We are a university research group that puts dates, batch numbers and ingredients on sealed pouches for our packaging trials, a few at a time.
We need a battery-powered thermal-transfer printer that is swept over the pouch by hand, with a guide frame that holds the pouch.

1. Volume is 50 sets a year, with parts at no more than 300 € a set.
2. Pouches are 235 to 265 mm long and at least 100 mm wide, and may be wider than the frame. They are up to 8 mm thick where we print and 3.5 mm at the long edges, with a flat seal at each end.
3. The print field is at least 43 mm wide and 75 mm long on the shortest pouch. Characters 2 mm high must be readable.
4. It must print at 50 mm/s with a fifth of any line black. Print length must be right within 2 %, however unevenly the hand moves.
5. Print pressure must not depend on the user, who may press with 30 N. The pouch must not creep. Heating must stop when the user lets go.
6. It takes our ribbon, 57 mm wide on notched 12.7 mm cores, in rolls up to 30 mm across. It must also print heat-sensitive film without ribbon.
7. It runs on one 18650 cell, 3.7 V, drawing 20 W at most, charged in place by USB-C. Text comes by Bluetooth.
8. The set weighs under 800 g and stows in a case 370 x 160 x 95 mm inside at any frame length.
9. Use is indoors and dry. Students should see the mechanism working and be able to open it with hand tools.

We have a university workshop with saws, lathes, mills, sheet-metal tools, welding and several kinds of 3D printer. Outside firms do casting, moulding, laser cutting, gears, springs, plating and circuit boards.

## Design

**What the hand does to the pouch**

The hand supplies the motion, so its speed and pressure are the two things I can't trust. The worst press is 30 N. With about 4 N of printer weight, 34 N bears on the pouch, and at a friction of 0.2 the sweep drags it with 6.8 N. The frame has to hold that at one seal, because the other end goes slack.

The pouch also sets the reference height. The printer rides on the pouch itself, on two acetal skids, so thickness doesn't change the gap under the head. The frame only steers.

**Fitting ribbon, head and cell under 95 mm**

Stacking the spools would make the printer short. But two 35 mm flanges above a head and carrier whose top lies at 20.5 mm already reach 90 mm, with no cap or guides. I put the spools side by side, 44 mm apart, with the head below and between them. The cell lies across the printer beside the supply spool. The top of the cap then stands at 82 mm.

The head is a bought 48 mm unit with 384 dots, 8 per millimetre, so a 2 mm character is 16 dots tall. It fires 48 dots at a time for 0.85 ms. At 50 mm/s a line comes every 2.5 ms, which leaves time for two whole groups: 96 dots, or 25 % of the line.

**A pressure that the user can't set**

If the cap pushed the head directly, 10 N and 30 N would print differently. Instead the cap carries two 3.96 mm stainless rods, and the head's carrier floats on their lower ends under two springs. The cap travels 4 mm and lands on hard stops. The head meets ribbon and pouch after 2.4 mm, so the springs close by 1.6 mm, or 1.5 mm without ribbon. Each has a rate of 1.65 N/mm and is 2.6 mm preloaded: 4.2 x 1.65 = 6.9 N, or about 14 N on the head. The two return springs add 8 N, so 22 N takes the cap to its stops and the rest goes through the shell to the skids.

Two girders, each 1.8 x 13.5 mm, stiffen the deck under those stops. Even as cantilevers from the bulkhead, with 15 N at 14 mm and 15 N at 50 mm, they see 960 N mm / 109 mm³, about 9 MPa.

A switch under the cap powers the head only while the cap is down. If it closed at touchdown, a light hand could print with 2 x 2.6 x 1.65 = 8.6 N or less. So the pad that works it is short and closes it at 3.5 mm, where the head already presses with 2 x 3.7 x 1.65 = 12.2 N. The last half millimetre before the stops is left for the scatter of printed parts.

**Measuring the sweep and winding the ribbon**

A clock can't time the lines, since hand speed varies. An optical sensor would have to read clear and glossy film. I use a 38 mm rubber-tyred wheel with a magnet on its shaft and an angle chip: 119.4 mm / 2000 counts is 0.06 mm a count, about 2.1 counts to a 0.125 mm line. The sprung arm presses the tyre down with about 0.9 N and lets it drop 3 mm or rise 1.5 mm.

Driving the take-up spool from this wheel would save a motor. But the tyre grips with only about 0.5 N and the ribbon wants about 1 N, so the wheel would skid and spoil the length. A 15 mm stepper drives the spool through 12:48 and 12:60 teeth, 20:1. At 870 steps/s I count on 1.4 mN m: x 20 x 0.8 = 22 mN m at the spool. A felt clutch under 4.7 N slips at about 12 mN m, so the motor can run 15 % fast while the clutch slips to suit the roll's diameter. At 50 mm/s on a 17 mm core it needs about 430 steps/s. The supply spool drags on felt with about 6 mN m.

**A frame that changes length**

One fixed frame per pouch size would be stiffer, but would multiply the cost. I use two spring-steel strips, 1 x 18 mm, screwed to one end bar, and let the other end bar slide. The strips stand 12 mm above the table and the bars' arms 4 mm above it, so a wide pouch passes underneath.

The sliding bar must be clamped from above while its arm lies below the strip. A slit in each strip lets a steel fin tie the two together. A lever turns an eccentric just past centre onto a shoe with a soft rubber pad. A thumbscrew would be cheaper, but its force would depend on the user. The pad also takes up the scatter of printed parts. I estimate 115 N a side, and 45 to 220 N over the tolerances.

At each end a sprung flap closes on a thin jaw, rubber to rubber. The spring gives about 0.18 N m when shut. The grip lies 17 mm beside the pin and 19.5 mm below it, so a pull on the seal also tends to lift the flap. At a friction of 0.6 the flap bears with 180 / (17 + 0.6 x 19.5) = 6.3 N, and the two faces hold 7.5 N.

The printer's side plate runs along one strip for 93 mm, and a short acetal button runs along the other, with 0.4 mm of play in all. The button reaches down to the sole, so it still meets the strip on an 8 mm pouch.

**What fifty sets allow**

A 5,000 € mould would add 100 € to each set in the first year, a third of the budget, and each moulded piece would need its own. So shell, covers, bars and lock blocks are printed in clear resin, which also lets the mechanism show through, though its blasted surface blurs it. Flaps, levers, cap and spindles are nylon powder prints, tougher where fingers pull. Printing lets me put bosses, cable ways and cell cradles into one shell, but it scatters by tenths. Gear, motor and spool seats are therefore reamed in one jig, and the lock pins sit in one hole and one slot. Flat metal parts are laser cut. Hinge knuckles are milled aluminium, because they hold threads and a 3 mm pin. Gears are hobbed, the larger wheels in acetal.

**Power and leads**

The head takes 7.2 V x 2 A = 14.4 W, the stepper 1.9 W and the logic about 1.3 W. At 90 % conversion that is 19.6 W from the cell. Charger and booster are bought modules. So is the Bluetooth module, which is soldered to the controller with its antenna at the board's edge, under the nylon cap. The head's flat cable rises between the spools with slack for its travel. The encoder's lead passes the bulkhead through a hole wide enough for its plug.

**Putting it together and opening it**

Motor, controller, gears and spools go into the open shell first, then the modules with their leads, the far cover and the encoder. The head, carrier and rods are built aside and pushed up through the floor; the cap closes them from above. Ribbon and side plate come next, then cell, door and skids. The body's screws run in bonded brass inserts, so it can be reopened.

**Check against the brief**

- Pouch length: met. The outer edges of the grips stand 211 to 298 mm apart.
- Pouch width and thickness: met for 3.5 mm edges if the seals are flat for 23 mm, as far as the bridges reach over the jaws. The buyer has to confirm that, or the bridges must be cut back by 1 mm from below. Skids and wheel need 90 mm, the arms clear 4 mm, or 2.5 mm over the jaws, and the guides still engage at 8 mm. A pouch much wider than the frame may be thicker than 4 mm under the arms and jam; to be tested, and the arms raised if it does. On a pouch both 100 mm wide and 8 mm thick, the near skid and the wheel run where the edge falls away; to be tested. If they lose touch, the skid needs broader ends, as the ribbon leaves no room to move it inward, and the wheel needs a longer drop, with a shorter encoder board to clear the floor.
- Field: met, 48 mm by 83 mm on a 235 mm pouch, where the frame is 21 mm shorter than its 104 mm stroke setting.
- 2 mm characters: to be tested.
- Speed: met by timing, 25 % black at 50 mm/s. A solid line needs about 18 mm/s.
- Length within 2 %: to be tested after calibration. Slip of the tyre is the risk, and would call for a stiffer arm spring.
- Even pressure: met from 22 N up. The switch closes at about 20 N, and between there and 22 N the need is missed by up to 12 %: 12.2 N on the head against 13.9 N. That stays open until I draw softer head springs with more preload. Under a lighter press the head stays off. A hand that eases off therefore interrupts the print, and whether the switch closes with every printed cap has to be tested.
- Creep: 7.5 N against 6.8 N, both resting on assumed friction. If the rubber's friction is under 0.51, the seal slips at full press; to be tested, with stronger flap springs as the remedy.
- Heating stops on release: met by the switch, which opens once the cap has risen about 0.5 mm.
- Ribbon: it fits, with 58 mm between the flanges, and is left out for heat-sensitive film. With a full take-up roll and an empty supply core, the pull is 0.8 N against 0.7 N of drag, without the rods' friction; to be tested. If the ribbon goes slack, the clutch spring must be stronger.
- Cell and USB-C: met. The bay takes an 18.4 x 65 mm cell, and the charger has its own socket. Bluetooth: the module is on the controller and the supply allows for it; reception is to be tested. Power: not shown. The 19.6 W assumes 90 % conversion, and below 88 % it passes 20 W. The booster has to be measured; firing 40 dots at a time would save power and still print a fifth of a line.
- Mass: estimated at 630 to 700 g; to be weighed.
- Case: met, 334 x 143 x 82 mm at the longest setting.
- Dry use: met. There are no seals. Visible mechanism: to be tested with students, since the resin is frosted and the near side is a metal plate.
- Opening with hand tools: met, but a ribbon change means taking off the side plate, and the controller comes out only after the plunger.
- 300 €: not costed. Printed bodies, laser-cut flats and bought modules serve it, but every part has to be priced before release.

Two more trade-offs remain. The flaps don't stay open by themselves, and the lock force varies widely with print tolerance. At an assumed friction of 0.5 its lowest still holds 2 x 45 x 0.5 = 45 N against 6.8 N.

design.py (build123d, millimetres) builds the pieces and their assembly, and ends with product, the parts list, where each made piece names the folder of its shop programs. Its other words: bodies: what moves as one, the first standing still; joins: how the copies of a body hold; joints: a tree, each at 0 in the pose drawn; after: joints that move first; holds_by: the pair that keeps a setting, or hand, or load; lifts_off: kept on by its weight, or free to be pulled out; flexible: thin and springy; stops: copies that meet at the end of a range; couples: gears, screws, belts and cables; followers: pushed along until they touch; springs: their two ends; cables: drawn only; order: each copy with the way it comes from, and how far; show: about six seconds of the product at work; comes_out: pulls right out; bends: pressed aside as the other moves; in_place: wound, tied or threaded where it sits; carries: the load of its use; yearly: how many are made in a year; spec: the ratings, loads, sizes and flows of such a product; drives: what moves each axis; tools: tool points with their payload; unit: two parts of one bought reducer or screw. Part 1 of 3:

FILE: design.py
"""A hand-swept thermal transfer printer, standing in the guide frame that holds the package."""
from functools import cache
from math import acos, asin, atan2, cos, degrees, dist, hypot, pi, radians, sin, tan

from build123d import *


def polar(r, angle, about=(0, 0)):
    return about[0] + r * cos(radians(angle)), about[1] + r * sin(radians(angle))


# Pairs are (x, z) on the side of the product, or (from, to) along one axis.

# Strips and end bars; the left end is the right one turned half round
STRIP_HALF, STRIP_W, STRIP_Y = 128.5, 18, 54.8
STRIP_T, STRIP_Z = 1, 12  # thickness and underside
STRIP_TOP = STRIP_Z + STRIP_T
STRIP_BREAK = 0.2  # chamfer of the cut edge, on both faces
STRIP_SCREW_X, STRIP_SCREW_PITCH, CLEAR_M3 = 124, 9, 3.4
SLIT_W, SLIT_FROM = 1.8, 45
BAR_X, BAR_HALF, BAR_R = (STRIP_HALF, 140.5), 45.5, 2.5
BAR_TOP, SEAT_Z, ARM_FROM, ARM_Z = 13.5, 12.5, 66, 4  # a package wider than the frame passes under the arms
FIXED_STOP, SLIDING_STOP = 113.5, 105  # the faces that end the stroke, above the package
JAW_EDGE, JAW_T = 105, 1.5
JAW_RAMP, JAW_TIP, JAW_RECESS = 7, 0.6, 0.5
PAD_T, PAD_H, RIB_Y, RIB_W, RIB_L = 1.5, SEAT_Z - 0.3, 30.3, 1.5, 3

# Hinges and flaps
HINGE, HINGE_R, HINGE_HALF, MIDDLE_HALF, KNUCKLE_GAP = (139, 21.5), 7, 27.3, 14.7, 0.2
KNUCKLE_L = HINGE_HALF - MIDDLE_HALF - KNUCKLE_GAP
KNUCKLE_IN, KNUCKLE_FOOT = -10.3, SEAT_Z - HINGE[1]
KNUCKLE = [(0, 0, HINGE_R), (KNUCKLE_IN + 1.5, -4.5, 1.5), (KNUCKLE_IN + 0.5, KNUCKLE_FOOT + 0.5, 0.5), (0.5, KNUCKLE_FOOT + 0.5, 0.5)]
HINGE_PIN_L, PIN_BORE, PIN_BORE_DEPTH = 50, 3.1, 10.3
KNUCKLE_SCREW_X, KNUCKLE_SCREW_Y, FLAP_SCREW_X, FLAP_SCREW_Y = -5, 24.1, -7.3, 9  # from the middle of the pin
KNUCKLE_TAP, FLAP_TAP = (3, 2.5, 5.8, 7.5), (2.5, 2.05, 5.3, 6.6)  # thread, drill, their depths
COIL_R, COIL_WIRE, COIL_TURNS, COIL_PITCH, LEG_BEND, LEG_L, COIL_PRELOAD = 4, 1.5, 13, 1.6, 3, 4, 80
ARBOR_D, ARBOR_BORE, ARBOR_L = 6, 3.2, 25  # an M3 spacer on the hinge pin keeps the coil on its axis
COIL_ROOM_D, COIL_ROOM_L, ANCHOR_ROOM_L, COIL_PLAY, LEG_HOLE_D, LEG_HOLE_DEPTH = 11.8, 21.1, 6, 0.25, 1.7, 4.5
LEG_R, LEG_LAG, COIL_ANGLE = hypot(COIL_R, LEG_BEND), degrees(atan2(LEG_BEND, COIL_R)), 78
LEG_PLAY = degrees((LEG_HOLE_D - COIL_WIRE) / 2 / LEG_R)
DRIVE_ANGLE, ANCHOR_ANGLE = COIL_ANGLE - LEG_LAG - LEG_PLAY, COIL_ANGLE + LEG_LAG + LEG_PLAY
COIL_Y = MIDDLE_HALF + KNUCKLE_GAP + ANCHOR_ROOM_L - COIL_PLAY
STOP_R, STOP_ANGLE, STOP_PIN_L, STOP_SEAT = 4.5, 110, 6, (2.05, 3.9)
FLAP_SWING, GROOVE_W, GROOVE_DEPTH = 90, 2.5, 2.2
GROOVE_ARC = (STOP_ANGLE - FLAP_SWING + 3.2, STOP_ANGLE + 5)
FLAP_EDGE, FLAP_HALF, FLAP_R = 110.5, 33, 5.5
FLAP_H, FLAP_T, TONGUE_TO, RUBBER_T, FACING_X, FACING = 9, 1.8, 135.7, 1, 122, (12, 60, 2)
FLAP_BACK, FLAP_GAP = BAR_X[0] - 0.2, 0.6  # the bar stands back from the flap, so that it lands on its rubber
GRIP_Z = JAW_T - JAW_RECESS + RUBBER_T
FLAP_Z = GRIP_Z + RUBBER_T

# Locks; x is measured from the eccentric's axle
LOCK, LOCK_HALF, LOCK_TOP, HUMP_R = (80.5, 27.5), 37, 27, 11
LOCK_PLAY, LOCK_ROOM_W = 0.2, 11.4
CAM_D, CAM_W, CAM_THROW, PAST_CENTRE = 16, 11, 1, 6
AXLE_D, AXLE_L, AXLE_FLAT, SEAT_W, TANG_T, TANG_L = 5.95, 24, 2.3, 4, 3, 6
SHOE_HALF, SHOE_W, SHOE_T, SHOE_TOP = 23.5, 11, 2, LOCK[1] - CAM_THROW - CAM_D / 2
# The pad, 40 Shore A, is pressed by 0.9 less 0.3 of play in axle and pins: 115 N, and 45 to 220 over the tolerances
SHOE_PAD_L, SHOE_PAD_W, SHOE_PAD_T, SQUEEZE = 12, 10, 3, 0.9
SHOE_PAD_RAMP = (2.8, 1.3)  # the strip's end lifts the loose shoe by it
SHOE_Z = STRIP_TOP + SHOE_PAD_T - SQUEEZE
FIN_T, FIN_WEB, FIN_END, FIN_RIDGE = 1.5, 9.5, 48.5, STRIP_TOP + 1.5
FIN_FOOT, FIN_Z, FIN_LUG, FIN_HOLE, FIN_WINDOW = -1, 5.2, (33.5, 25.4), 2.97, ((23.5, 13.5), 15, 9)
ARM_PINS, BLOCK_PINS, LOCK_PIN_L = [(4, 8.4), (41.5, 8.4)], [(13.5, 22), (29.5, 22)], 16
LOCK_PIN_HOLE, LOCK_PIN_SLOT = 3.1, 3.6  # of each pair, the pin nearer the axle locates and the other lies in a slot along the strip
SHORTEST, LONGEST = SLIT_FROM - LOCK[0] - FIN_WEB, STRIP_HALF - LOCK[0] - SHOE_PAD_L / 2
LEVER_T, LEVER_BEVEL, PEG_R, PEG_L = 7.4, 3.7, 3.7, 3.7
SHORT_PEG, LONG_PEG = (20.5, LOCK_TOP + PEG_R - LOCK[1]), (58.5, -9.5)
LEVER_SWING = 180 - 2 * degrees(atan2(SHORT_PEG[1], SHORT_PEG[0]))  # the short prong's peg lies on the block at both ends
LEVER = [(-18.2, 3.5, 8, 3.5), (15, 13, 30, 2), (*LONG_PEG, PEG_R + 0.1, 1.6), (30, -64, 60, 1.6),
         (13, -2.7, -2.5, 1.6), (*SHORT_PEG, PEG_R + 0.1, 1.6), (-3, -12, 28, 3)]  # x, z, radius, width of the bevel

# Skin of the print unit
WALL, SOLE = 2, 2
NEAR, PLATE_T, FAR, RIGHT = -45.5, 3, 33.5, 43.5
PLATE_IN, COVER_IN, BULK = NEAR + PLATE_T, FAR - WALL, (20.5, 23)
SPOOL_Z, SPOOL_PITCH, BARREL_R = 42, 44, 25.5
TAKEUP = (-40.5, SPOOL_Z)
SUPPLY = (TAKEUP[0] + SPOOL_PITCH, SPOOL_Z)
LEFT, FLOOR = TAKEUP[0] - BARREL_R, SOLE + WALL
TOWER_RIGHT, TOWER_TOP, TOWER_R, COVE_R, BAY_TOP = 24, 75, 8, 4.5, 50
MID_Y = -11.5  # middle of cap, ribbon and head
CAP_X, CAP_L, CAP_W, CAP_R, CAP_Z, CAP_H, CAP_GAP = -12.5, 51, 60, 9, 73, 9, 0.5
NOSE_R, NOSE_TOP = 5, 19
HOUSING_X, HOUSING_OUT, HOUSING_WALL, HOOD, HOOD_R = (-55, -9), 42, 1.5, (-32, 70), 5
SLEEVE_Y, SLEEVE_D = (25, 39), 4.6
BUTTON_X, BUTTON_W, BUTTON_T, BUTTON_R = -50, 9, 3.7, 1.5
BUTTON_SCREWS, LEAD_IN = (3.6, 10), 0.8  # above the sole; chamfer of button and skids
GUARD_TOP, GUARD_PEG, PEG_D = 15.5, (-25, 9), 3
KNOB_D, KNOB_L, KNOB_RIBS, KNOB_GAP = 19, 8.7, 24, 0.3

# Fastenings of the unit: screws in brass inserts, bonded with epoxy, as the resin does not melt
INSERT_L, BOSS_D, CLEAR_M25, SINK_M25, PILOT_D = 4, 7, 2.9, 5.6, 1.8
PLATE_SCREWS = [(-59.5, 7.5), (16, 7.5), (-18.5, 57.5)]
COVER_SCREWS = [(-60.5, 7.5), (16, 44.5), (38.5, 25.8)]
HOUSING_SCREWS = [(-14.3, 7.2), (-14.3, 44.7)]
DOOR_SCREW_Y, DOOR_SCREW_Z = (-30, 8), 23.5
SKID_X, SKID_L, SKID_Y, SKID_SCREW = -10, 90, (29.2, 33.5), (35, 27.6)
SINK_M2, CLEAR_M2, HEAD_M2 = 5, 2.2, 4.48  # the M2 heads lie 0.26 under the sliding faces
WINDOW_X = (-31, 9)
STROKE, SWEEP = (NOSE_R - LEFT - FIXED_STOP, SLIDING_STOP - RIGHT), (-41, 60)

# Ribbon and spools; the mandrel fits a notched 12.7 mm (1/2 inch) ribbon core
RIBBON_W, RIBBON_T, CORE_BORE, SUPPLY_D, TAKEUP_D = 57, 0.1, 12.7, 30, 23
FLANGE_D, FLANGE_T, SPOOL_BACK, SPINDLE_L = 35, 1.5, 19, 59.2
STEM_D, STEM_HOLE, HEX_AF, HEX_L = 7.75, 8, 5, 8
ROLLER, ROLLER_D = (-58.5, 18), 8
PEEL_ROD, ENTRY_ROD, ROD_HOLE = (-28, 6), (5, 6), 3.2
RIBBON_ROD_L, ROD_SEAT, ROD_FUNNEL = 75, 9.2, 5
BUSH_D, BUSH_L, BUSH_FLANGE, BUSH_FLANGE_T, BUSH_BORE, SHAFT_D = 6, 5, 8.5, 1.2, 4, 3.96
BUSH_END = BULK[0] - BUSH_FLANGE_T + BUSH_L
KNURL_D, KNURL_BORE, KNURL_L, SHAFT_FROM = 3.5, 3.4, 10, 9
NOTCH_W, NOTCH_L, CORE_D = 3.2, 3, 17  # the core's two drive notches
FELT_D, FELT_BORE, FELT_T = 15, 9, 1.5
CLIP_GROOVE, CLIP_T, GROOVE_PLAY, WASHER_T = 3.2, 0.6, 0.05, 0.8  # DIN 6799 3.2 and ISO 7089 M4

# Take-up drive: 12:48 and 12:60, 20:1 in all
MODULE, PINION_TEETH, IDLER_TEETH, CLUTCH_TEETH, SHIFT, BACKLASH, GEAR_W = 0.5, 12, 48, 60, 0.35, 0.06, 2.5
IDLER_ANGLE, MOTOR_ANGLE, EAR_ANGLE = -42, -105, 45
IDLER = polar(MODULE * (PINION_TEETH + CLUTCH_TEETH) / 2, IDLER_ANGLE, TAKEUP)
MOTOR = polar(MODULE * (PINION_TEETH + IDLER_TEETH) / 2, MOTOR_ANGLE, IDLER)
MOTOR_D, MOTOR_L, MOTOR_EAR, EAR_T, EAR_THREAD, MOTOR_PILOT = 15, 8.8, 10, 1.2, 2, 6
MOTOR_SCREWS = [polar(MOTOR_EAR, EAR_ANGLE + k, MOTOR) for k in (0, 180)]
IDLER_Y, DISC_Y, DISC_T = 23.4, 26.6, 1
CLUTCH_Y = DISC_Y + DISC_T + 0.9 * FELT_T  # the spring squeezes the felt by a tenth
SPIGOT_D, SPIGOT_L, IDLER_BORE, IDLER_PINION_L, IDLER_PIN_BORE = 4.06, 2.8, 4, 8.2, 2.03
IDLER_SEAT, REAMED_SEAT = 3, 6.03  # depth of the idler pin's seat; bore for a spool's bush and for the motor's pilot
MOTOR_PINION_L, MOTOR_PINION_BORE, MOTOR_KNURL = 3, 2, 2.04

# Coil springs: wire, outside, active coils, free and fitted length
HEAD_SPRING = (0.6, 6, 5, 11.6, 9)
CAP_SPRING = (0.45, 5.8, 5, 13.5, 10)
CLUTCH_SPRING = (0.6, 6, 4, 8, 5.7)
DRAG_SPRING = (0.45, 5.8, 3, 7.4, 4)
ARM_SPRING = (0.4, 4.4, 7, 16, 11)
CLUTCH_CLIP_Y = CLUTCH_Y + GEAR_W + WASHER_T + CLUTCH_SPRING[4]
DRAG_CLIP_Y = BUSH_END + WASHER_T + DRAG_SPRING[4]

# Plunger and head
ROD_X, ROD_PITCH, PRESS, FLOAT = (TAKEUP[0] + SUPPLY[0]) / 2, 36, 4, 2.5
ROD_YS = (MID_Y - ROD_PITCH / 2, MID_Y + ROD_PITCH / 2)
HEAD_Z, HEAD_H, HEAD_L, HEAD_SCREWS = 2.5, 8, 54, [(3, -9), (3, 9)]
RAIL_VOLTS, HEAD_AMPS, COIL_AMPS = 7.2, 2, 0.13
CARRIER_Z, CARRIER_X, CARRIER_HALF, CARRIER_H = HEAD_Z + HEAD_H, (-5, 7), 23, 10
ROD_TAIL, ROD_TOP, CLIP_ROOM_D = 1, 79.5, 7.5
ROD_Z, CLIP_ROOM = CARRIER_Z + FLOAT, FLOAT + ROD_TAIL + CLIP_T
SLEEVE_SEAT, SLEEVE_FIT, SLEEVE_BORE, SLEEVE_HEAD = (6, 5.7), 0.03, 4.03, (7.5, 8)  # the carrier's bushes guide over 13.7 mm
FLOAT_Z = CARRIER_Z + CARRIER_H + SLEEVE_HEAD[1]
COLLAR_Z = FLOAT_Z + HEAD_SPRING[4]
GUIDE_Z, GUIDE_D, DECK = COLLAR_Z + CLIP_T + BUSH_FLANGE_T, 9, (60.5, 62.5)
SPRING_Z = DECK[1] + BUSH_FLANGE_T
GRUB_Z, GRUB_L, GRUB_GROOVE, ROD_SOCKET = 76.7, 6, 2.7, 4
NUT_AT, NUT_AF, NUT_T = 4.7, 5, 2  # ISO 4032 M2.5, from the rod's axis
GIRDER_X, GIRDER_T, GIRDER_Z = 3.3, 1.8, 47
FOOT_YS, FOOT_W, FOOT_T = (-10, 3.5), 4, 1.5  # left and right, from the middle of the cap

# Encoder: 38 mm over the tyre, 2000 counts a turn
WHEEL, WHEEL_Y, TYRE_BORE, TYRE_CORD = (-50, 19), 38.2, 32, 3  # a 30 x 3 O-ring, stretched 6 %
WHEEL_D, WHEEL_W, WHEEL_BORE, WHEEL_HUB = 33.4, 3.4, 2.8, (4.2, 0.4)
JOURNAL_D, WHEEL_KNURL, PIVOT_BORE, PIVOT_L = 2.98, 2.9, 3.03, 4.7
PIVOT, ARM_Y, ARM_H, ARM_SWING, ARM_SPRING_AT = (-16, 19), (33.9, 36.1), 6, (-5, 2.5), (-26.5, 36.6)
BEARING_D, BEARING_W, BEARING_SEAT = 7, 3, 7.03  # two bonded, shielded 683 bearings, 3 x 7 x 3
BEARING_YS, MAGNET_Y, CUP_D, CUP_L = (29.4, 33.1), 26.4, 6, 2.6
ENCODER_SHAFT_L = WHEEL_Y + WHEEL_W / 2 - MAGNET_Y
SENSOR_Y, SENSOR_T, SENSOR_HOLES = 23.9, 0.8, [(0, -8.5), (8.3, 1)]
SENSOR_PADS = [(-2.8 + 2.6 * k, 5.7) for k in range(4)]
SENSOR = [(-3.5, -10.5, 1), (3, -9.5, 2), (9.5, -1.5, 2), (9.5, 2.5, 2), (5, 6.5, 1.5), (-3.5, 7, 1)]

# Controller, measured from the middle between the plunger rods
BOARD_Z, BOARD_T, BOARD_HOLE, BOARD_ROD_HOLE, BOARD_SLOT = 64, 1.2, 2.4, 10, (2, 14)
BOARD = [(-15.5, -27, 2), (29.5, -27, 2), (30.9, 0.2, 0.6), (29.9, 1.4, -0.6), (29.9, 5.6, -0.6), (30.9, 6.8, 0.6), (28.5, 28.3, 3),
         (3.5, 30.3, 1), (1.5, 27, -1), (-15.5, 24, 2)]
BOARD_SCREWS, BOARD_RESTS = [(-11, -24), (7.5, -25.5), (11, 24.5)], [(-13, 14), (28, -24), (27, 12)]
INLET, HEAD_PORT, MOTOR_PORT, ENCODER_PORT = (25, 19.5), (7.5, 0), (-11.5, 21), (-12.5, 5)
# The cap meets the detector after 3.1 mm and has closed it at 3.5, half a millimetre before its stops, so that a light press does not print
DETECTOR, DETECTOR_H, DETECTOR_TOP, DETECTOR_PUSH, DETECTOR_TRAVEL = (10, 14), 4.4, 72.3, 0.9, 2.6
RADIO, RADIO_SIZE = (22.5, -11), (16.6, 13.2, 2.4)

# Supply; the bay takes an IEC 18650 cell
CELL, CELL_Y, CELL_D, CELL_L = (32, 37), -40.8, 18.4, 65
CONTACT_T, CONTACT_L, CONTACT_W, CONTACT_X, CONTACT_H = 0.3, 12.5, 14, 41.3, 2.2
TONGUE_W, TONGUE_SLIT, TONGUE_ROOT, TONGUE_L, TONGUE_R, TONGUE_ANGLE = 6, 0.8, 2.3, 9.6, 1.5, 11.3
TAG_L, TAG_W, TONGUE_TRAVEL = 4, 1.8, 0.3  # solder tag; the tongue's way to its stop
CONTACT_YS = (CELL_Y - CONTACT_H, CELL_Y + CELL_L + CONTACT_H)
THERMISTOR = polar(10.4, 205, CELL)
ENCODER_WAY, SUPPLY_WAY, MINUS_WAY = (-35.3, 62), (23.2, 45.4), polar(10.4, 245, CELL)  # ways for leads
CHARGER, CHARGER_Y, CHARGER_SIZE, CHARGER_HOLES = (28.3, 13.5), 25, (26, 17, 1.2), [(1.7, -6), (1.7, 6)]
BOOSTER, BOOSTER_SIZE, BOOSTER_HOLES = (2, 15.8), (22, 13, 1.2), [(-8.3, 0), (8.3, 0)]
SWITCH, SWITCH_SIZE, SLIDER, SLIDER_TRAVEL = (8.5, 28), (13, 7, 5), (7, 4, 3), 3

X, Y, Z = Vector(1, 0, 0), Vector(0, 1, 0), Vector(0, 0, 1)
CUT, ON_END = Mode.SUBTRACT, (Align.CENTER, Align.CENTER, Align.MIN)


def at(place, y):
    return place[0], y, place[1]


def about(middle, size):
    return middle - size / 2, middle + size / 2


def near(place, y, turn=0):
    """A place on the side of the product, with the piece's z toward the knobs."""
    return Location(at(place, y), (90, 0, turn))


def far(place, y, turn=0):
    return Location(at(place, y), (-90, 0, turn))


def wrap(circles, grow=0):
    """The face inside a band laid anticlockwise round (x, y, r); a negative r is a hollow corner."""
    circles = [(x, y, r + grow) for x, y, r in circles]
    ahead = circles[1:] + circles[:1]
    ways = [atan2(b[1] - a[1], b[0] - a[0]) - asin((b[2] - a[2]) / dist(a[:2], b[:2])) for a, b in zip(circles, ahead)]
    touch = lambda c, way: (c[0] + c[2] * sin(way), c[1] - c[2] * cos(way))
    edges = []
    for here, there, come, go in zip(circles, ahead, ways[-1:] + ways, ways):
        if here[2]:
            turn = (go - come) % (2 * pi) - 2 * pi * (here[2] < 0)
            edges.append(Edge.make_three_point_arc(touch(here, come), touch(here, come + turn / 2), touch(here, go)))
        edges.append(Edge.make_line(touch(here, go), touch(there, go)))
    return Face(Wire(edges))


def slab(face, ys, mode=Mode.ADD):
    """A side outline extruded across the product."""
    extrude(Plane.XZ.offset(-ys[0]) * face, amount=ys[1] - ys[0], dir=Y, mode=mode)


def block(xs, ys, zs, mode=Mode.ADD):
    with Locations(tuple(sum(span) / 2 for span in (xs, ys, zs))):
        Box(*(abs(b - a) for a, b in (xs, ys, zs)), mode=mode)


def post(foot, way, d, length, mode=Mode.ADD):
    with Locations(Plane(foot, z_dir=way)):
        Cylinder(d / 2, length, align=ON_END, mode=mode)


def bore(mouth, way, d, depth, lead=0.3):
    """A hole with a 90 degree lead-in."""
    post(mouth, way, d, depth, CUT)
    if lead:
        with Locations(Plane(mouth, z_dir=way)):
            Cone(d / 2 + lead, d / 2, lead, align=ON_END, mode=CUT)


def slot(mouth, way, width, length, depth, lead=0.3):
    """A hole drawn out along x, with a 90 degree lead-in."""
    for grow, amount, taper in ((0, depth, 0), (2 * lead, lead, 45)):
        with BuildSketch(Plane(mouth, x_dir=X, z_dir=way)) as outline:
            SlotOverall(length + grow, width + grow)
        extrude(outline.sketch, amount=amount, dir=way, taper=taper, mode=CUT)


def drill_point(end, way, d):
    with Locations(Plane(end, z_dir=way)):
        Cone(d / 2, 0, 0.3 * d, align=ON_END, mode=CUT)


def sunk_hole(mouth, way, depth):
    """For an ISO 10642 M2.5 screw."""
    bore(mouth, way, CLEAR_M25, depth, (SINK_M25 - CLEAR_M25) / 2)


def insert_hole(mouth, way, thread=2.5):
    bore(mouth, way, thread + 1.1, INSERT_L)
    post(mouth, way, thread + 0.4, INSERT_L + 1.7, CUT)


def turned(profile, bore_d=0):
    """A round piece about z, from its outside as (diameter, z) rising."""
    with BuildPart() as piece:
        with BuildSketch(Plane.XZ):
            Polygon((bore_d / 2, profile[0][1]), *[(d / 2, z) for d, z in profile], (bore_d / 2, profile[-1][1]), align=None)
        revolve(axis=Axis.Z)
    return piece.part


def clip_groove(z, width=CLIP_T + GROOVE_PLAY):
    return [(SHAFT_D, z), (CLIP_GROOVE, z), (CLIP_GROOVE, z + width), (SHAFT_D, z + width)]


# Guide frame

def make_strip():
    with BuildPart() as strip:
        with BuildSketch() as flat:
            Rectangle(2 * STRIP_HALF, STRIP_W)
            with Locations((SLIT_FROM, 0)):
                Rectangle(STRIP_HALF, SLIT_W, align=(Align.MIN, Align.CENTER), mode=CUT)
            fillet(flat.vertices().filter_by(lambda v: abs(v.X) > STRIP_SCREW_X), 0.5)
            with Locations((-STRIP_SCREW_X, 0)), GridLocations(0, STRIP_SCREW_PITCH, 1, 2):
                Circle(CLEAR_M3 / 2, mode=CUT)
        extrude(amount=STRIP_T)
        chamfer([edge for face in strip.faces().filter_by(Axis.Z) for edge in face.outer_wire().edges()], STRIP_BREAK)
    return strip.part


def end_bar(arm_from, stop):
    """Bar, jaw, the two arms under the strips and the bridges that carry them; its origin is the middle of the frame."""
    inner = STRIP_Y - STRIP_W / 2
    jaw = wrap([(JAW_EDGE, 0, 0), (BAR_X[0], 0, 0), (BAR_X[0], JAW_T, 0), (JAW_EDGE + JAW_RAMP, JAW_T, 0), (JAW_EDGE, JAW_TIP, 0)])
    arm = wrap([(arm_from + 1, ARM_Z + 1, 1), (BAR_X[0], ARM_Z, 0), (BAR_X[0], STRIP_Z, 0), (arm_from + 1, STRIP_Z - 1, 1)])
    with BuildPart() as bar:
        block(BAR_X, (-BAR_HALF, BAR_HALF), (0, BAR_TOP))
        fillet(bar.edges().filter_by(Axis.Z).group_by(Axis.X)[-1], BAR_R)
        fillet(bar.edges().group_by(Axis.Z)[-1].filter_by(lambda e: e.center().X > BAR_X[0]), 1)
        slab(jaw, (-BAR_HALF, BAR_HALF))
        block(about(FACING_X, FACING[0] + 0.4), about(0, FACING[1] + 0.4), (JAW_T - JAW_RECESS, JAW_T), CUT)
        for side in (-1, 1):
            slab(arm, about(side * STRIP_Y, STRIP_W))
            block((stop, BAR_X[0]), (side * (FLAP_HALF + 0.6), side * inner), (ARM_Z, STRIP_Z))
            block((stop + 3, BAR_X[0] - 1), (side * (FLAP_HALF + 0.6 + WALL), side * (inner - 1.5)), (ARM_Z, STRIP_Z - WALL), CUT)  # cored out
            block((BAR_X[1] - PAD_T - RIB_L - 0.1, BAR_X[1]), about(side * RIB_Y, RIB_W + 0.2), (0, BAR_TOP), CUT)
            screw = (HINGE[0] + KNUCKLE_SCREW_X, side * KNUCKLE_SCREW_Y, 0)
            bore(screw, Z, 6.4, SEAT_Z - 7)
            post(screw, Z, CLEAR_M3, SEAT_Z, CUT)
        block((BAR_X[1] - PAD_T, BAR_X[1]), about(0, 2 * FLAP_HALF + 0.2), (0, BAR_TOP), CUT)
        block(BAR_X, about(0, 2 * HINGE_HALF + 0.2), (SEAT_Z, BAR_TOP), CUT)
        block(BAR_X, about(0, 2 * MIDDLE_HALF + 0.6), (SEAT_Z - 0.6, BAR_TOP), CUT)
        block((BAR_X[0], FLAP_BACK + FLAP_GAP), about(0, 2 * (FLAP_HALF + 0.6)), (JAW_T, BAR_TOP), CUT)  # room behind the flap
        block((BAR_X[0], TONGUE_TO + FLAP_GAP), about(0, 2 * MIDDLE_HALF + 0.6), (JAW_T, BAR_TOP), CUT)  # room for the flap's tongue
    return bar.part


STRIP_SCREW_YS = [side * STRIP_Y + k * STRIP_SCREW_PITCH / 2 for side in (-1, 1) for k in (-1, 1)]


def make_fixed_bar():
    with BuildPart() as bar:
        add(end_bar(FIXED_STOP, FIXED_STOP))
        for y in STRIP_SCREW_YS:
            bore((STRIP_SCREW_X, y, STRIP_Z), -Z, 4.1, 5)  # M3 inserts
            post((STRIP_SCREW_X, y, 0), Z, CLEAR_M3, STRIP_Z, CUT)
    return bar.part


def make_sliding_bar():
    with BuildPart() as bar:
        add(end_bar(ARM_FROM, SLIDING_STOP))
        for side in (-1, 1):
            block((LOCK[0] + FIN_FOOT - 0.3, BAR_X[0]), about(side * STRIP_Y, FIN_T + 0.2), (FIN_Z - 0.2, STRIP_Z), CUT)
            locating, floating = [(LOCK[0] + x, side * (STRIP_Y + STRIP_W / 2), z) for x, z in ARM_PINS]
            bore(locating, -side * Y, LOCK_PIN_HOLE, STRIP_W)
            slot(floating, -side * Y, LOCK_PIN_HOLE, LOCK_PIN_SLOT, STRIP_W)
            with BuildSketch():  # pockets beside the fin
                with Locations((LOCK[0] + 23, side * STRIP_Y)), GridLocations(0, 10, 1, 2):
                    SlotOverall(27, 4.4)
            extrude(amount=STRIP_Z - WALL, mode=CUT)
    return bar.part


def make_back_pad():
    with BuildPart() as pad:
        block((-PAD_T, 0), (-FLAP_HALF, FLAP_HALF), (0, PAD_H))
        for side in (-1, 1):
            block((-PAD_T - RIB_L, -PAD_T), about(side * RIB_Y, RIB_W), (0, PAD_H))
    return pad.part


SCREW_FROM_INNER = KNUCKLE_SCREW_Y - MIDDLE_HALF - KNUCKLE_GAP


def foot_thread(x, z, tap):
    thread, drill, thread_depth, drill_depth = tap
    post((x, KNUCKLE_FOOT, z), Y, thread, thread_depth, CUT)
    post((x, KNUCKLE_FOOT, z), Y, drill, drill_depth, CUT)
    drill_point((x, KNUCKLE_FOOT + drill_depth, z), Y, drill)


def fixed_knuckle(inner_z, way, room=0):
    """An outer knuckle along z, with the blind seat of the hinge pin in its inner face."""
    with BuildPart() as knuckle:
        extrude(wrap(KNUCKLE), amount=KNUCKLE_L)
        if room:
            bore(Z * inner_z, way, COIL_ROOM_D, room, 0.2)
        bore(Z * inner_z + way * room, way, PIN_BORE, PIN_BORE_DEPTH - room)
        drill_point(Z * inner_z + way * PIN_BORE_DEPTH, way, PIN_BORE)
        foot_thread(KNUCKLE_SCREW_X, inner_z + way.Z * SCREW_FROM_INNER, KNUCKLE_TAP)
    return knuckle.part


def make_spring_knuckle():
    anchor = Vector(*polar(LEG_R, ANCHOR_ANGLE), KNUCKLE_L - ANCHOR_ROOM_L)
    with BuildPart() as knuckle:
        add(fixed_knuckle(KNUCKLE_L, -Z, ANCHOR_ROOM_L))
        post(anchor, -Z, LEG_HOLE_D, LEG_HOLE_DEPTH, CUT)
        drill_point(anchor - Z * LEG_HOLE_DEPTH, -Z, LEG_HOLE_D)
    return knuckle.part


def make_stop_knuckle():
    with BuildPart() as knuckle:
        add(fixed_knuckle(0, Z))
        with BuildSketch():
            with BuildLine(mode=Mode.PRIVATE) as path:
                CenterArc((0, 0), STOP_R, GROOVE_ARC[0], GROOVE_ARC[1] - GROOVE_ARC[0])
            SlotArc(path.edge(), GROOVE_W)
        extrude(amount=GROOVE_DEPTH, dir=Z, mode=CUT)
    return knuckle.part


def make_flap_knuckle():
    stop = Vector(*polar(STOP_R, STOP_ANGLE), 2 * MIDDLE_HALF)
    with BuildPart() as knuckle:
        extrude(wrap(KNUCKLE), amount=2 * MIDDLE_HALF)
        bore((0, 0, 0), Z, COIL_ROOM_D, COIL_ROOM_L, 0.2)
        bore((0, 0, 2 * MIDDLE_HALF), -Z, PIN_BORE, 2 * MIDDLE_HALF - COIL_ROOM_L)
        post((*polar(LEG_R, DRIVE_ANGLE), COIL_ROOM_L), Z, LEG_HOLE_D, 2 * MIDDLE_HALF, CUT)  # for the spring's leg
        bore(stop, -Z, *STOP_SEAT)
        drill_point(stop - Z * STOP_SEAT[1], -Z, STOP_SEAT[0])
        for side in (-1, 1):
            foot_thread(FLAP_SCREW_X, MIDDLE_HALF + side * FLAP_SCREW_Y, FLAP_TAP)
    return knuckle.part


COIL_L = COIL_TURNS * COIL_PITCH
ARBOR_Y = COIL_Y - LEG_BEND - COIL_L / 2


def make_flap_spring():
    """Left-handed, so that opening the flap winds it tighter; both legs lie along the pin. The coils are one ring"""
    with BuildPart() as spring:
        add(turned([(2 * COIL_R + COIL_WIRE, LEG_BEND - COIL_WIRE / 2), (2 * COIL_R + COIL_WIRE, LEG_BEND + COIL_L + COIL_WIRE / 2)], 2 * COIL_R - COIL_WIRE))
        for z, way in ((LEG_BEND, -1), (LEG_BEND + COIL_L, 1)):
            with BuildLine() as leg:
                FilletPolyline((COIL_R, way * 0.2, z), (COIL_R, -way * LEG_BEND, z), (COIL_R, -way * LEG_BEND, z + way * (LEG_BEND + LEG_L)), radius=LEG_BEND)
            with BuildSketch(Plane((COIL_R, way * 0.2, z), z_dir=Y)):
                Circle(COIL_WIRE / 2 - 0.01)
            sweep(path=leg.wire())
    return spring.part


def make_flap():
    """Its origin lies under the hinge pin, on the flap's underside."""
    edge, back, tongue = FLAP_EDGE - HINGE[0], FLAP_BACK - HINGE[0], TONGUE_TO - HINGE[0]
    toe = FACING_X - FACING[0] / 2 - HINGE[0]
    with BuildPart() as flap:
        block((edge, back), (-FLAP_HALF, FLAP_HALF), (0, FLAP_H))
        fillet(flap.edges().filter_by(Axis.Z).group_by(Axis.X)[0], FLAP_R)
        block((edge, toe), (-FLAP_HALF, FLAP_HALF), (0, FLAP_H - FLAP_T), CUT)  # a fingertip's hold under the edge
        block((back, tongue), about(0, 2 * MIDDLE_HALF - 0.4), (0, FLAP_H))
        block((KNUCKLE_IN, tongue), about(0, 2 * MIDDLE_HALF - 0.4), (0, SEAT_Z - FLAP_Z))
        for ys in ((FLAP_T - FLAP_HALF, -FLAP_SCREW_Y - 4), about(0, 2 * FLAP_SCREW_Y - 8), (FLAP_SCREW_Y + 4, FLAP_HALF - FLAP_T)):
            block((toe + FLAP_T, tongue), ys, (FLAP_T, FLAP_H - FLAP_T), CUT)  # cored out from behind
        for side in (-1, 1):
            sunk_hole((FLAP_SCREW_X, side * FLAP_SCREW_Y, 0), Z, SEAT_Z)
    return flap.part


def make_flap_facing():
    with BuildPart() as facing:
        with BuildSketch():
            RectangleRounded(*FACING)
        extrude(amount=RUBBER_T)
    return facing.part


def make_shoe_pad():
    """Its side outline lies flat, with the origin under the middle of the gripping face."""
    half, (run, rise) = SHOE_PAD_L / 2, SHOE_PAD_RAMP
    with BuildPart() as pad:
        with BuildSketch():
            Polygon((-half, 0), (half, 0), (half, SHOE_PAD_T), (-half - run, SHOE_PAD_T), (-half - run, rise), align=None)
        extrude(amount=SHOE_PAD_W)
    return pad.part


FIN = [(FIN_FOOT + 2, FIN_Z + 2, 2), (FIN_END - 1, FIN_Z + 1, 1), (FIN_END - 1, FIN_RIDGE - 1, 1), (FIN_LUG[0] + 1, FIN_RIDGE + 1, -1),
       (FIN_LUG[0] - 2, FIN_LUG[1] - 2, 2), (FIN_WEB + 2, FIN_LUG[1] - 2, 2), (FIN_WEB - 0.4, STRIP_Z, -0.4), (FIN_FOOT + 2, STRIP_Z - 2.4, 2)]


def make_lock_fin():
    """Runs in the strip's slit, and ties the lock block to the arm beneath."""
    with BuildPart() as fin:
        with BuildSketch():
            add(wrap(FIN))
            with Locations(FIN_WINDOW[0]):
                RectangleRounded(*FIN_WINDOW[1:], 3, mode=CUT)
        extrude(amount=FIN_T)
        with Locations(*ARM_PINS, *BLOCK_PINS):
            Hole(FIN_HOLE / 2)
    return fin.part


def make_lock_block():
    """Its origin is on the axle."""
    under, top, half, room = STRIP_TOP + LOCK_PLAY - LOCK[1], LOCK_TOP - LOCK[1], STRIP_W / 2, CAM_D / 2 + CAM_THROW + 0.4
    right = [(LOCK_HALF - 1, under + 1, 1), (LOCK_HALF - 7, top - 7, 7), (16.5, top + 5, -5)]
    with BuildPart() as lock:
        slab(wrap([*right, (0, 0, HUMP_R), *[(-x, z, r) for x, z, r in right[::-1]]]), (-half, half))
        slab(wrap([(room, under, 0), (0, 0, room), (-room, under, 0)]), about(0, LOCK_ROOM_W), CUT)
        block(about(0, 2 * SHOE_HALF + 0.4), about(0, LOCK_ROOM_W), (under, SHOE_Z + SHOE_T + SQUEEZE + 0.3 - LOCK[1]), CUT)
        for xs, roof in (((-SHOE_HALF, -room - 2.5), top - 2.5), ((2.5 - LOCK_HALF, -SHOE_HALF - 2.7), top - 5)):  # cored out
            block(xs, about(0, LOCK_ROOM_W), (under, roof), CUT)
        slab(wrap([(x, z - LOCK[1], r) for x, z, r in FIN], 0.2), about(0, FIN_T + 0.2), CUT)
        block((0, FIN_WEB), about(0, FIN_T + 0.2), (under, FIN_LUG[1] + 0.2 - LOCK[1]), CUT)
        post((0, 0, 0), at(polar(1, 90 - PAST_CENTRE), 0), CLEAR_M3, HUMP_R + 1, CUT)  # way for the eccentric's set screw
        block(about(0, 0.5), (-half, half), (HUMP_R - 0.25, HUMP_R), CUT)  # seam across the crest
        for side in (-1, 1):
            bore((0, side * half, 0), -side * Y, 6.2, half)
            locating, floating = [(x, side * half, z - LOCK[1]) for x, z in BLOCK_PINS]
            bore(locating, -side * Y, LOCK_PIN_HOLE, half)
            slot(floating, -side * Y, LOCK_PIN_HOLE, LOCK_PIN_SLOT, half)
    return lock.part


CAM = [(CAM_D - 0.6, 0), (CAM_D, 0.3), (CAM_D, CAM_W - 0.3), (CAM_D - 0.6, CAM_W)]


def make_eccentric():
    with BuildPart() as cam:
        add(turned(CAM))
        post((0, CAM_THROW, 0), Z, 6, CAM_W, CUT)
        post((0, CAM_THROW, CAM_W / 2), Y, 3, CAM_D / 2, CUT)
    return cam.part


AXLE = [(AXLE_D - 0.8, 0), (AXLE_D, 0.4), (AXLE_D, AXLE_L - 0.4), (AXLE_D - 0.8, AXLE_L)]
AXLE_INSET = 0.2
SCREW_SEAT, TANG = about(STRIP_W / 2 - AXLE_INSET, SEAT_W), (AXLE_L - TANG_L, AXLE_L)


def make_lock_axle():
    with BuildPart() as axle:
        add(turned(AXLE))
        block((-AXLE_D, AXLE_D), (AXLE_FLAT, AXLE_D), SCREW_SEAT, CUT)
        for side in (-1, 1):
            block((-AXLE_D, AXLE_D), (side * TANG_T / 2, side * AXLE_D), TANG, CUT)
    return axle.part


def make_shoe():
    with BuildPart() as shoe:
        rise = SHOE_TOP - SHOE_Z
        slab(wrap([(-SHOE_HALF, 0, 0), (SHOE_HALF, 0, 0), (SHOE_HALF - 1, SHOE_T - 1, 1), (8.5, SHOE_T, 0), (5, rise, 0),
                   (-5, rise, 0), (-8.5, SHOE_T, 0), (1 - SHOE_HALF, SHOE_T - 1, 1)]), about(0, SHOE_W))
        block((FIN_WEB - 0.4, SHOE_HALF), about(0, FIN_T + 0.6), (0, rise), CUT)
    return shoe.part


@cache
def make_near_lever():
    """Its origin is on the axle, in the inner face; z points outward."""
    outline = wrap([c[:3] for c in LEVER])
    with BuildPart() as lever:
        extrude(outline, amount=LEVER_T - LEVER_BEVEL)
        loft([Pos(Z=LEVER_T - LEVER_BEVEL) * outline, Pos(Z=LEVER_T) * wrap([(x, z, r - bevel) for x, z, r, bevel in LEVER])], ruled=True)
        for peg in (SHORT_PEG, LONG_PEG):
            post((*peg, 0), -Z, 2 * PEG_R, PEG_L)
        with BuildSketch():  # takes the axle's tang
            Circle(AXLE_D / 2 + 0.1)
            Rectangle(2 * AXLE_D, TANG_T + 0.2, rotation=-PAST_CENTRE, mode=Mode.INTERSECT)
        extrude(amount=TANG_L, mode=CUT)
    return lever.part


def make_far_lever():
    with BuildPart() as lever:
        add(mirror(make_near_lever(), about=Plane.XY, mode=Mode.PRIVATE))
    return lever.part


# Skin of the print unit; the origin of these pieces is the middle of the frame, on the table

BARREL = [(LEFT + 5, SOLE + 5, 5), (TAKEUP[0] + BARREL_R - 5, SOLE + 5, 5), (*TAKEUP, BARREL_R)]
TOWER = [(TAKEUP[0] + 3, SOLE + 3, 3), (TOWER_RIGHT - 3, SOLE + 3, 3),
         (TOWER_RIGHT - TOWER_R, TOWER_TOP - TOWER_R, TOWER_R), (TAKEUP[0] + 3, TOWER_TOP - 3, 3)]
PLATE = [(LEFT, SOLE + 0.2 + NOSE_R, NOSE_R), (TOWER_RIGHT - WALL - 1.2, SOLE + 1.2, 1), (*TOWER[2][:2], TOWER_R - WALL - 0.2),
         (TAKEUP[0] + 3.7, TOWER_TOP - WALL - 1.7, 1.5), (TAKEUP[0] + 0.7, SPOOL_Z + BARREL_R + 1.6, -1.5), (*TAKEUP, BARREL_R),
         (LEFT - 4, NOSE_TOP + 4, -4), (LEFT, NOSE_TOP - NOSE_R, NOSE_R)]  # the nose runs on the strip
HOUSING = [(HOUSING_X[0] + 3, SOLE + 3, 3), (HOUSING_X[1] - 3, SOLE + 3, 3), (HOUSING_X[1] - 5, BAY_TOP - 5, 5),
           (HOOD[0] + HOOD_R + 6, BAY_TOP + 6, -6), (*HOOD, HOOD_R), (HOOD[0] - HOOD_R - 6, 62.5, -6), (*TAKEUP, TAKEUP[0] - HOUSING_X[0])]
RIBBON_RODS = [ROLLER, PEEL_ROD, ENTRY_ROD]
SKID_SCREWS = [(SKID_X + i * SKID_SCREW[0], MID_Y + k * SKID_SCREW[1]) for k in (-1, 1) for i in (-1, 1)]
CHARGER_SCREWS = [(CHARGER[0] + x, CHARGER[1] + z) for x, z in CHARGER_HOLES]
BOOSTER_SCREWS = [(BOOSTER[0] + x, BOOSTER[1] + z) for x, z in BOOSTER_HOLES]
SENSOR_SCREWS = [(WHEEL[0] + x, WHEEL[1] + z) for x, z in SENSOR_HOLES]


def on_board(place, z):
    return ROD_X + place[0], MID_Y + place[1], z


@cache
def unit_skin():
    with BuildPart() as bay:
        block((TAKEUP[0], RIGHT), (NEAR, FAR), (SOLE, BAY_TOP))
        fillet(bay.edges().filter_by(lambda e: e.center().X > TAKEUP[0] and e.center().Z > SOLE), WALL)
    with BuildPart() as tower:
        slab(wrap(TOWER), (NEAR, BULK[1]))
        fillet(tower.edges().group_by(Axis.Y)[-1], 2.5)
        fillet(tower.edges().group_by(Axis.Y)[0], 1)
    cove = polar(BARREL_R + COVE_R, 90 + degrees(asin(COVE_R / (BARREL_R + COVE_R))), TAKEUP)
    with BuildSketch() as blend:
        Polygon(TAKEUP, (TAKEUP[0] + 1, cove[1]), cove, align=None)
        with Locations(cove):
            Circle(COVE_R, mode=CUT)
    with BuildPart() as skin:
        slab(wrap(BARREL), (PLATE_IN, FAR))
        add([bay.part, tower.part])
        slab(blend.sketch, (PLATE_IN, BULK[0]))
        slab(wrap(PLATE, 0.2), (NEAR, PLATE_IN), CUT)
    return skin.part


def room_outline(inset):
    """The inside of barrel and cell bay."""
    with BuildSketch() as room:
        add(wrap(BARREL, -inset))
        with Locations((TAKEUP[0], SOLE + inset)):
            Rectangle(RIGHT - inset - TAKEUP[0], BAY_TOP - SOLE - 2 * inset, align=Align.MIN)
    return room.face()


def door_outline(grow):
    with BuildSketch(Plane.YZ.offset(RIGHT - WALL)) as door:
        with Locations((sum(CONTACT_YS) / 2, CELL[1])):
            RectangleRounded(CONTACT_YS[1] - CONTACT_YS[0] - 0.2 + 2 * grow, 19 + 2 * grow, 1 + grow)
        with Locations((sum(DOOR_SCREW_Y) / 2, DOOR_SCREW_Z)):  # room for a finger under the cell
            RectangleRounded(DOOR_SCREW_Y[1] - DOOR_SCREW_Y[0] + 9 + 2 * grow, 18 + 2 * grow, 4 + grow)
    return door.sketch

@cache
def make_shell():
    inner_right, cell_half = RIGHT - WALL, CELL_D / 2 + 0.3
    cell_way = wrap([(RIGHT, CELL[1] - cell_half, 0), (RIGHT, CELL[1] + cell_half, 0), (*CELL, cell_half)])
    with BuildPart() as shell:
        add(unit_skin())
        block((LEFT - 1, RIGHT + 1), (COVER_IN, FAR + 1), (0, TOWER_TOP), CUT)
        # Ribbon chamber and gear room, with the bulkhead between them
        slab(room_outline(WALL), (PLATE_IN, BULK[0]), CUT)
        slab(wrap(TOWER, -WALL), (PLATE_IN, BULK[0]), CUT)
        slab(room_outline(WALL), (BULK[1], COVER_IN), CUT)
        with BuildSketch(Plane.XY.offset(TOWER_TOP)):
            with Locations((CAP_X, MID_Y)):
                RectangleRounded(CAP_L + 2 * CAP_GAP, CAP_W + 2 * CAP_GAP, CAP_R - 1.5)
        extrude(amount=-WALL - 1, mode=CUT)
        block(WINDOW_X, (PLATE_IN, MID_Y + SKID_Y[0]), (0, FLOOR), CUT)  # head window
        # Deck with the plunger's guides and the controller's posts
        block((TAKEUP[0], TOWER_RIGHT - WALL), (PLATE_IN, BULK[0]), DECK)
        block((TAKEUP[0], TAKEUP[0] + WALL), (PLATE_IN, BULK[0]), (DECK[0], SPOOL_Z + BARREL_R - 1))
        for side in (-1, 1):  # two girders take a hand's weight to bulkhead and side plate, and keep the cables off the rolls
            block(about(ROD_X + side * GIRDER_X, GIRDER_T), (PLATE_IN, BULK[0]), (GIRDER_Z, DECK[0]))
        for y in ROD_YS:
            post((ROD_X, y, GUIDE_Z), Z, GUIDE_D, DECK[1] - GUIDE_Z)
            bore((ROD_X, y, GUIDE_Z), Z, BUSH_D + 0.1, DECK[1] - GUIDE_Z)
        for place in BOARD_SCREWS:
            post(on_board(place, BOARD_Z), -Z, 5.4, 5.5)
            bore(on_board(place, BOARD_Z), -Z, PILOT_D, 5.5)
        for place in BOARD_RESTS:
            post(on_board(place, BOARD_Z), -Z, 3, WALL)
        block(about(ROD_X, 4), about(MID_Y, BOARD_SLOT[1]), DECK, CUT)  # head cable
        block((TAKEUP[0] + WALL, ROD_X + 3), (13, BULK[0]), DECK, CUT)  # motor and encoder leads
        block((14, TOWER_RIGHT - WALL), (2, 16), DECK, CUT)  # supply leads
        post(at(ENCODER_WAY, BULK[0]), Y, 6.4, BULK[1] - BULK[0], CUT)  # passes the encoder's plug
        with BuildSketch(Plane.XZ.offset(-BULK[1])):  # a fence between its leads and the gears
            with BuildLine(mode=Mode.PRIVATE) as fence:
                CenterArc(TAKEUP, 17.3, 90, 100)
            SlotArc(fence.edge(), 1.2)
        extrude(amount=COVER_IN - BULK[1] - 1, dir=Y)
        # Seats in the bulkhead; those of the gears' axes are reamed in one jig
        for place in (TAKEUP, SUPPLY):
            bore(at(place, BULK[0]), Y, REAMED_SEAT, BULK[1] - BULK[0])
        block((LEFT + WALL, ROLLER[0]), (BULK[1], COVER_IN - 2), about(ROLLER[1], WALL))
        block(about(ROLLER[0] - 1, WALL), (BULK[1], COVER_IN - 2), (COVER_SCREWS[0][1], ROLLER[1]))
        for place in RIBBON_RODS:
            post(at(place, BULK[0]), Y, 6, ROD_SEAT + 1.2)
            bore(at(place, BULK[0]), Y, 3.1, ROD_SEAT)
            post(at(place, BULK[0]), Y, 1.2, ROD_SEAT + 1.2, CUT)  # lets air and epoxy out
        bore(at(MOTOR, BULK[0]), Y, REAMED_SEAT, BULK[1] - BULK[0])
        for place in MOTOR_SCREWS:
            bore(at(place, BULK[1]), -Y, 2.3, BULK[1] - BULK[0], 1.1)
        post(at(IDLER, BULK[0]), -Y, 5, 1.2)
        bore(at(IDLER, BULK[1]), -Y, IDLER_PIN_BORE, IDLER_SEAT, 0.2)
        post(at(IDLER, BULK[1]), -Y, 1.2, IDLER_SEAT + 1, CUT)
        for x, z in SENSOR_SCREWS:
            slab(wrap([(x, z - 2, 3.9), (x, z, 3.9)]), BULK, CUT)
        for place in CHARGER_SCREWS + BOOSTER_SCREWS:
            post(at(place, CHARGER_Y), -Y, 5.4, 5.5)
            bore(at(place, CHARGER_Y), -Y, PILOT_D, 5.5)
        block(about(BOOSTER[0], 1.6), (BULK[1], CHARGER_Y), about(BOOSTER[1], 9))
        charger_end = CHARGER[0] - CHARGER_SIZE[0] / 2
        block((charger_end - 1.9, charger_end - 0.1), (BULK[1], CHARGER_Y + WALL), (CHARGER[1] - 0.5, CHARGER[1] + 4.5))  # takes the plug's push
        for x in about(CHARGER[0], CHARGER_SIZE[0] - 3):
            block(about(x, 1.6), (BULK[1], CHARGER_Y), about(CHARGER[1], 9))
        block((inner_right, RIGHT), (CHARGER_Y - 1, COVER_IN), about(CHARGER[1], 13.2), CUT)  # for a USB-C plug, 12.35 x 6.5
        block(about(SWITCH[0], SWITCH_SIZE[0] + 3.4), (BULK[1], COVER_IN - 2), about(SWITCH[1], SWITCH_SIZE[1] + 3.4))
        block(about(SWITCH[0], SWITCH_SIZE[0] + 0.3), (COVER_IN - SWITCH_SIZE[2], COVER_IN), about(SWITCH[1], SWITCH_SIZE[1] + 0.3), CUT)
        block(about(SWITCH[0], 10), (BULK[1], COVER_IN - SWITCH_SIZE[2]), about(SWITCH[1], SWITCH_SIZE[1] + 3.4), CUT)
        # Cell bay with its cradles and the slots of the contacts
        for y in DOOR_SCREW_Y:
            slab(wrap([(inner_right - 6, FLOOR, 0), (inner_right, FLOOR, 0), (inner_right, BAY_TOP - WALL, 0),
                       (CELL[0] - 10.7, BAY_TOP - WALL, 0), (CELL[0] - 10.7, CELL[1] - 7, 0)]), about(y, 1.6))
            post((inner_right, y, DOOR_SCREW_Z), -X, BOSS_D + 0.4, 7)
            insert_hole((inner_right, y, DOOR_SCREW_Z), -X)
        slab(cell_way, (PLATE_IN + 1, BULK[1]), CUT)
        # The leads lie in notches that are open to the bay, so that they go in with their plugs on
        slab(wrap([(*SUPPLY_WAY, 2.3), (SUPPLY_WAY[0] + 3, SUPPLY_WAY[1] - 3, 2.3)]), BULK, CUT)
        block((TOWER_RIGHT - WALL, TOWER_RIGHT - 1.3), (9.5, BULK[0]), (BAY_TOP - WALL, BAY_TOP + 4), CUT)
        post(at(MINUS_WAY, CELL_Y), Y, 2.4, BULK[1] - CELL_Y, CUT)
        post(at(THERMISTOR, BULK[0]), Y, 2.5, BULK[1] - BULK[0], CUT)
        back, stop_h = CONTACT_X - CONTACT_L - 0.2, CONTACT_H - CONTACT_T - TONGUE_TRAVEL
        block((back - 1.5, inner_right), (CONTACT_YS[1], CONTACT_YS[1] + WALL), (CELL[1] - 8.5, BAY_TOP - WALL))
        block((back - 1.5, inner_right - 1.5), (CONTACT_YS[1], COVER_IN), about(CELL[1], WALL))  # the cover backs this wall
        for y, way in zip(CONTACT_YS, (1, -1)):
            block((back - 1.5, inner_right), (y, y + way * 1.4), about(CELL[1], 17))
            block((back, RIGHT), (y, y + way * 0.5), about(CELL[1], CONTACT_W + 0.3), CUT)
            block((back - TAG_L - 0.5, RIGHT), (y, y + way * 1.4), about(CELL[1], CONTACT_W - 2.6), CUT)
            with BuildSketch(Plane.XY.offset(CELL[1])):  # a ramp behind the tongue stops the cell in a fall
                tip = CONTACT_X - TONGUE_ROOT - TONGUE_L
                Polygon((back - 1.5, y), (tip + 7, y), (tip, y + way * stop_h), (back - 1.5, y + way * stop_h), align=None)
            extrude(amount=TONGUE_W / 2 - 0.2, both=True)
        extrude(door_outline(0.2), amount=WALL, dir=X, mode=CUT)
        # Screw bosses
        for place in PLATE_SCREWS:
            post(at(place, PLATE_IN), Y, BOSS_D + 0.4, 7)
            insert_hole(at(place, PLATE_IN), Y)
        for place in COVER_SCREWS + HOUSING_SCREWS:
            post(at(place, BULK[1]), Y, BOSS_D + 0.4, COVER_IN - BULK[1])
            insert_hole(at(place, COVER_IN), -Y)
        post(at(HOOD, BULK[0]), Y, 6.4, SLEEVE_Y[0] - BULK[0])
        insert_hole(at(HOOD, SLEEVE_Y[0]), -Y)
        for x, y in SKID_SCREWS:
            post((x, y, SOLE), Z, 6.4, INSERT_L + 1.7)
            insert_hole((x, y, SOLE), Z, 2)
        extrude(door_outline(0.2), amount=WALL, dir=X, mode=CUT)
        slab(cell_way, (BULK[0], CELL_Y + CELL_L + 0.7), CUT)
    return shell.part


def make_far_cover():
    arm_stops = (WHEEL[0] + 14, WHEEL[0] + 17)
    down, up = ((PIVOT[0] - arm_stops[0]) * tan(radians(angle)) for angle in ARM_SWING)
    seat_z = WHEEL[1] + ARM_H / 2 + ARM_SPRING[4]
    with BuildPart() as cover:
        add(unit_skin())
        block((LEFT - 1, RIGHT + 1), (NEAR - 1, COVER_IN), (0, TOWER_TOP + 1), CUT)
        slab(room_outline(WALL + 0.2), (COVER_IN - 1.2, COVER_IN))  # locating lip
        slab(room_outline(WALL + 1.2), (COVER_IN - 1.2, COVER_IN), CUT)
        for place in COVER_SCREWS + HOUSING_SCREWS + [PEEL_ROD, ENTRY_ROD, (WHEEL[0], FLOOR + 1)]:
            post(at(place, COVER_IN), -Y, BOSS_D + 3, WALL, CUT)
        for place in COVER_SCREWS:
            sunk_hole(at(place, FAR), -Y, WALL)
        for place in HOUSING_SCREWS:
            post(at(place, FAR), -Y, CLEAR_M25, WALL, CUT)
        block(about(SWITCH[0], SLIDER[0] + SLIDER_TRAVEL + 0.6), (COVER_IN, FAR), about(SWITCH[1], SLIDER[1] + 0.6), CUT)
        # Under the side housing: ways for clutch and encoder, and the arm's pivot, stops and spring seat
        post(at(TAKEUP, COVER_IN), Y, 10.5, WALL, CUT)
        post(at(TAKEUP, COVER_IN), Y, MODULE * CLUTCH_TEETH + 2, 0.8, CUT)
        bore(at(IDLER, COVER_IN), Y, 2.2, WALL)
        slab(wrap([(WHEEL[0] + x, WHEEL[1] + z, r) for x, z, r in SENSOR], 1.3), (COVER_IN, FAR), CUT)
        post(at(PIVOT, COVER_IN), -Y, BOSS_D, 4.5)
        bore(at(PIVOT, FAR), -Y, 3.1, 5)
        block(arm_stops, (FAR, ARM_Y[1]), (WHEEL[1] - ARM_H / 2 + down - 3, WHEEL[1] - ARM_H / 2 + down))
        block(arm_stops, (FAR, ARM_Y[1]), (WHEEL[1] + ARM_H / 2 + up, WHEEL[1] + ARM_H / 2 + up + 3))
        block(about(ARM_SPRING_AT[0], 6), (FAR, ARM_SPRING_AT[1] + 3), (seat_z, seat_z + WALL))
        post((*ARM_SPRING_AT, seat_z), -Z, 3.2, 1.5)
    return cover.part


def make_side_housing():
    inside = HOUSING_OUT - HOUSING_WALL
    with BuildPart() as housing:
        slab(wrap(HOUSING), (BULK[1] + 0.2, HOUSING_OUT))
        fillet(housing.edges().group_by(Axis.Y)[-1], 1.5)
        slab(wrap(HOUSING, -HOUSING_WALL), (BULK[1], inside), CUT)
        post(at(TAKEUP, BULK[1]), Y, 2 * BARREL_R + 0.4, FAR - BULK[1], CUT)  # only the hood reaches over the barrel
        block((LEFT, RIGHT), (BULK[1], FAR), (0, SPOOL_Z + 15), CUT)
        # Seat of the guide plate, with a rib down to the cover
        block((HOUSING_X[0] + 3, HOUSING_X[1] - 1), (inside - HOUSING_WALL, inside), (SOLE + 1, GUARD_TOP + HOUSING_WALL))
        block(about(GUARD_PEG[0] - 3.5, WALL), (FAR, inside), (SOLE + 1, GUARD_TOP - 1.5))
        slab(wrap([(WHEEL[0], WHEEL[1] + lift, WHEEL[1] + 1.5) for lift in (-2, 0.5)]), (FAR, inside), CUT)
        block(HOUSING_X, (inside, HOUSING_OUT), (0, GUARD_TOP + 0.2), CUT)
        post(at(GUARD_PEG, inside), Y, PEG_D, HOUSING_WALL - 0.2)
        for place in HOUSING_SCREWS:
            post(at(place, FAR), Y, BOSS_D + 0.6, inside - FAR)
        post(at(HOOD, SLEEVE_Y[1]), Y, BOSS_D + 0.6, inside - SLEEVE_Y[1])
        for place in [HOOD] + HOUSING_SCREWS:
            sunk_hole(at(place, HOUSING_OUT), -Y, HOUSING_OUT - FAR)
        post(at(PIVOT, inside), -Y, BOSS_D, 1.9)
        bore(at(PIVOT, inside - 1.9), Y, 3.2, 2.4)
    return housing.part


def make_guide_plate():
    """Carries the guide button, so that a side thrust does not bend the housing onto the wheel; its y points down"""
    flip = lambda place: (place[0], -place[1])
    left, right = HOUSING_X
    with BuildPart() as plate:
        extrude(wrap([(left + 1, 1 - GUARD_TOP, 1), (right - 1, 1 - GUARD_TOP, 1), (right - 3, -SOLE - 3, 3), (left + 3, -SOLE - 3, 3)]), amount=HOUSING_WALL)
        for z in BUTTON_SCREWS:
            post((*flip((BUTTON_X, SOLE + z)), 0), Z, 2, HOUSING_WALL, CUT)  # M2
        bore((*flip(GUARD_PEG), 0), Z, PEG_D + 0.3, HOUSING_WALL, 0)
        sunk_hole((*flip(HOUSING_SCREWS[0]), HOUSING_WALL), -Z, HOUSING_WALL)
    return plate.part


BUTTON = [(-BUTTON_W / 2, 0, 0), (BUTTON_W / 2, 0, 0), (BUTTON_W / 2 - BUTTON_R, BUTTON_T - BUTTON_R, BUTTON_R), (BUTTON_R - BUTTON_W / 2, BUTTON_T - BUTTON_R, BUTTON_R)]


def make_guide_button():
    """A runner that reaches down to the sole, so that it keeps the strip on a package up to 9 mm thick; its origin is at the foot of its back."""
    with BuildPart() as button:
        extrude(wrap(BUTTON), amount=GUARD_TOP - SOLE)
        chamfer(button.edges().group_by(Axis.Z)[0], LEAD_IN)
        for z in BUTTON_SCREWS:
            bore((0, BUTTON_T, z), -Y, CLEAR_M2, BUTTON_T, (SINK_M2 - CLEAR_M2) / 2)
    return button.part


def make_cell_door():
    with BuildPart() as door:
        extrude(door_outline(0), amount=WALL, dir=X)
        for y in DOOR_SCREW_Y:
            sunk_hole((RIGHT, y, DOOR_SCREW_Z), -X, WALL)
    return door.part
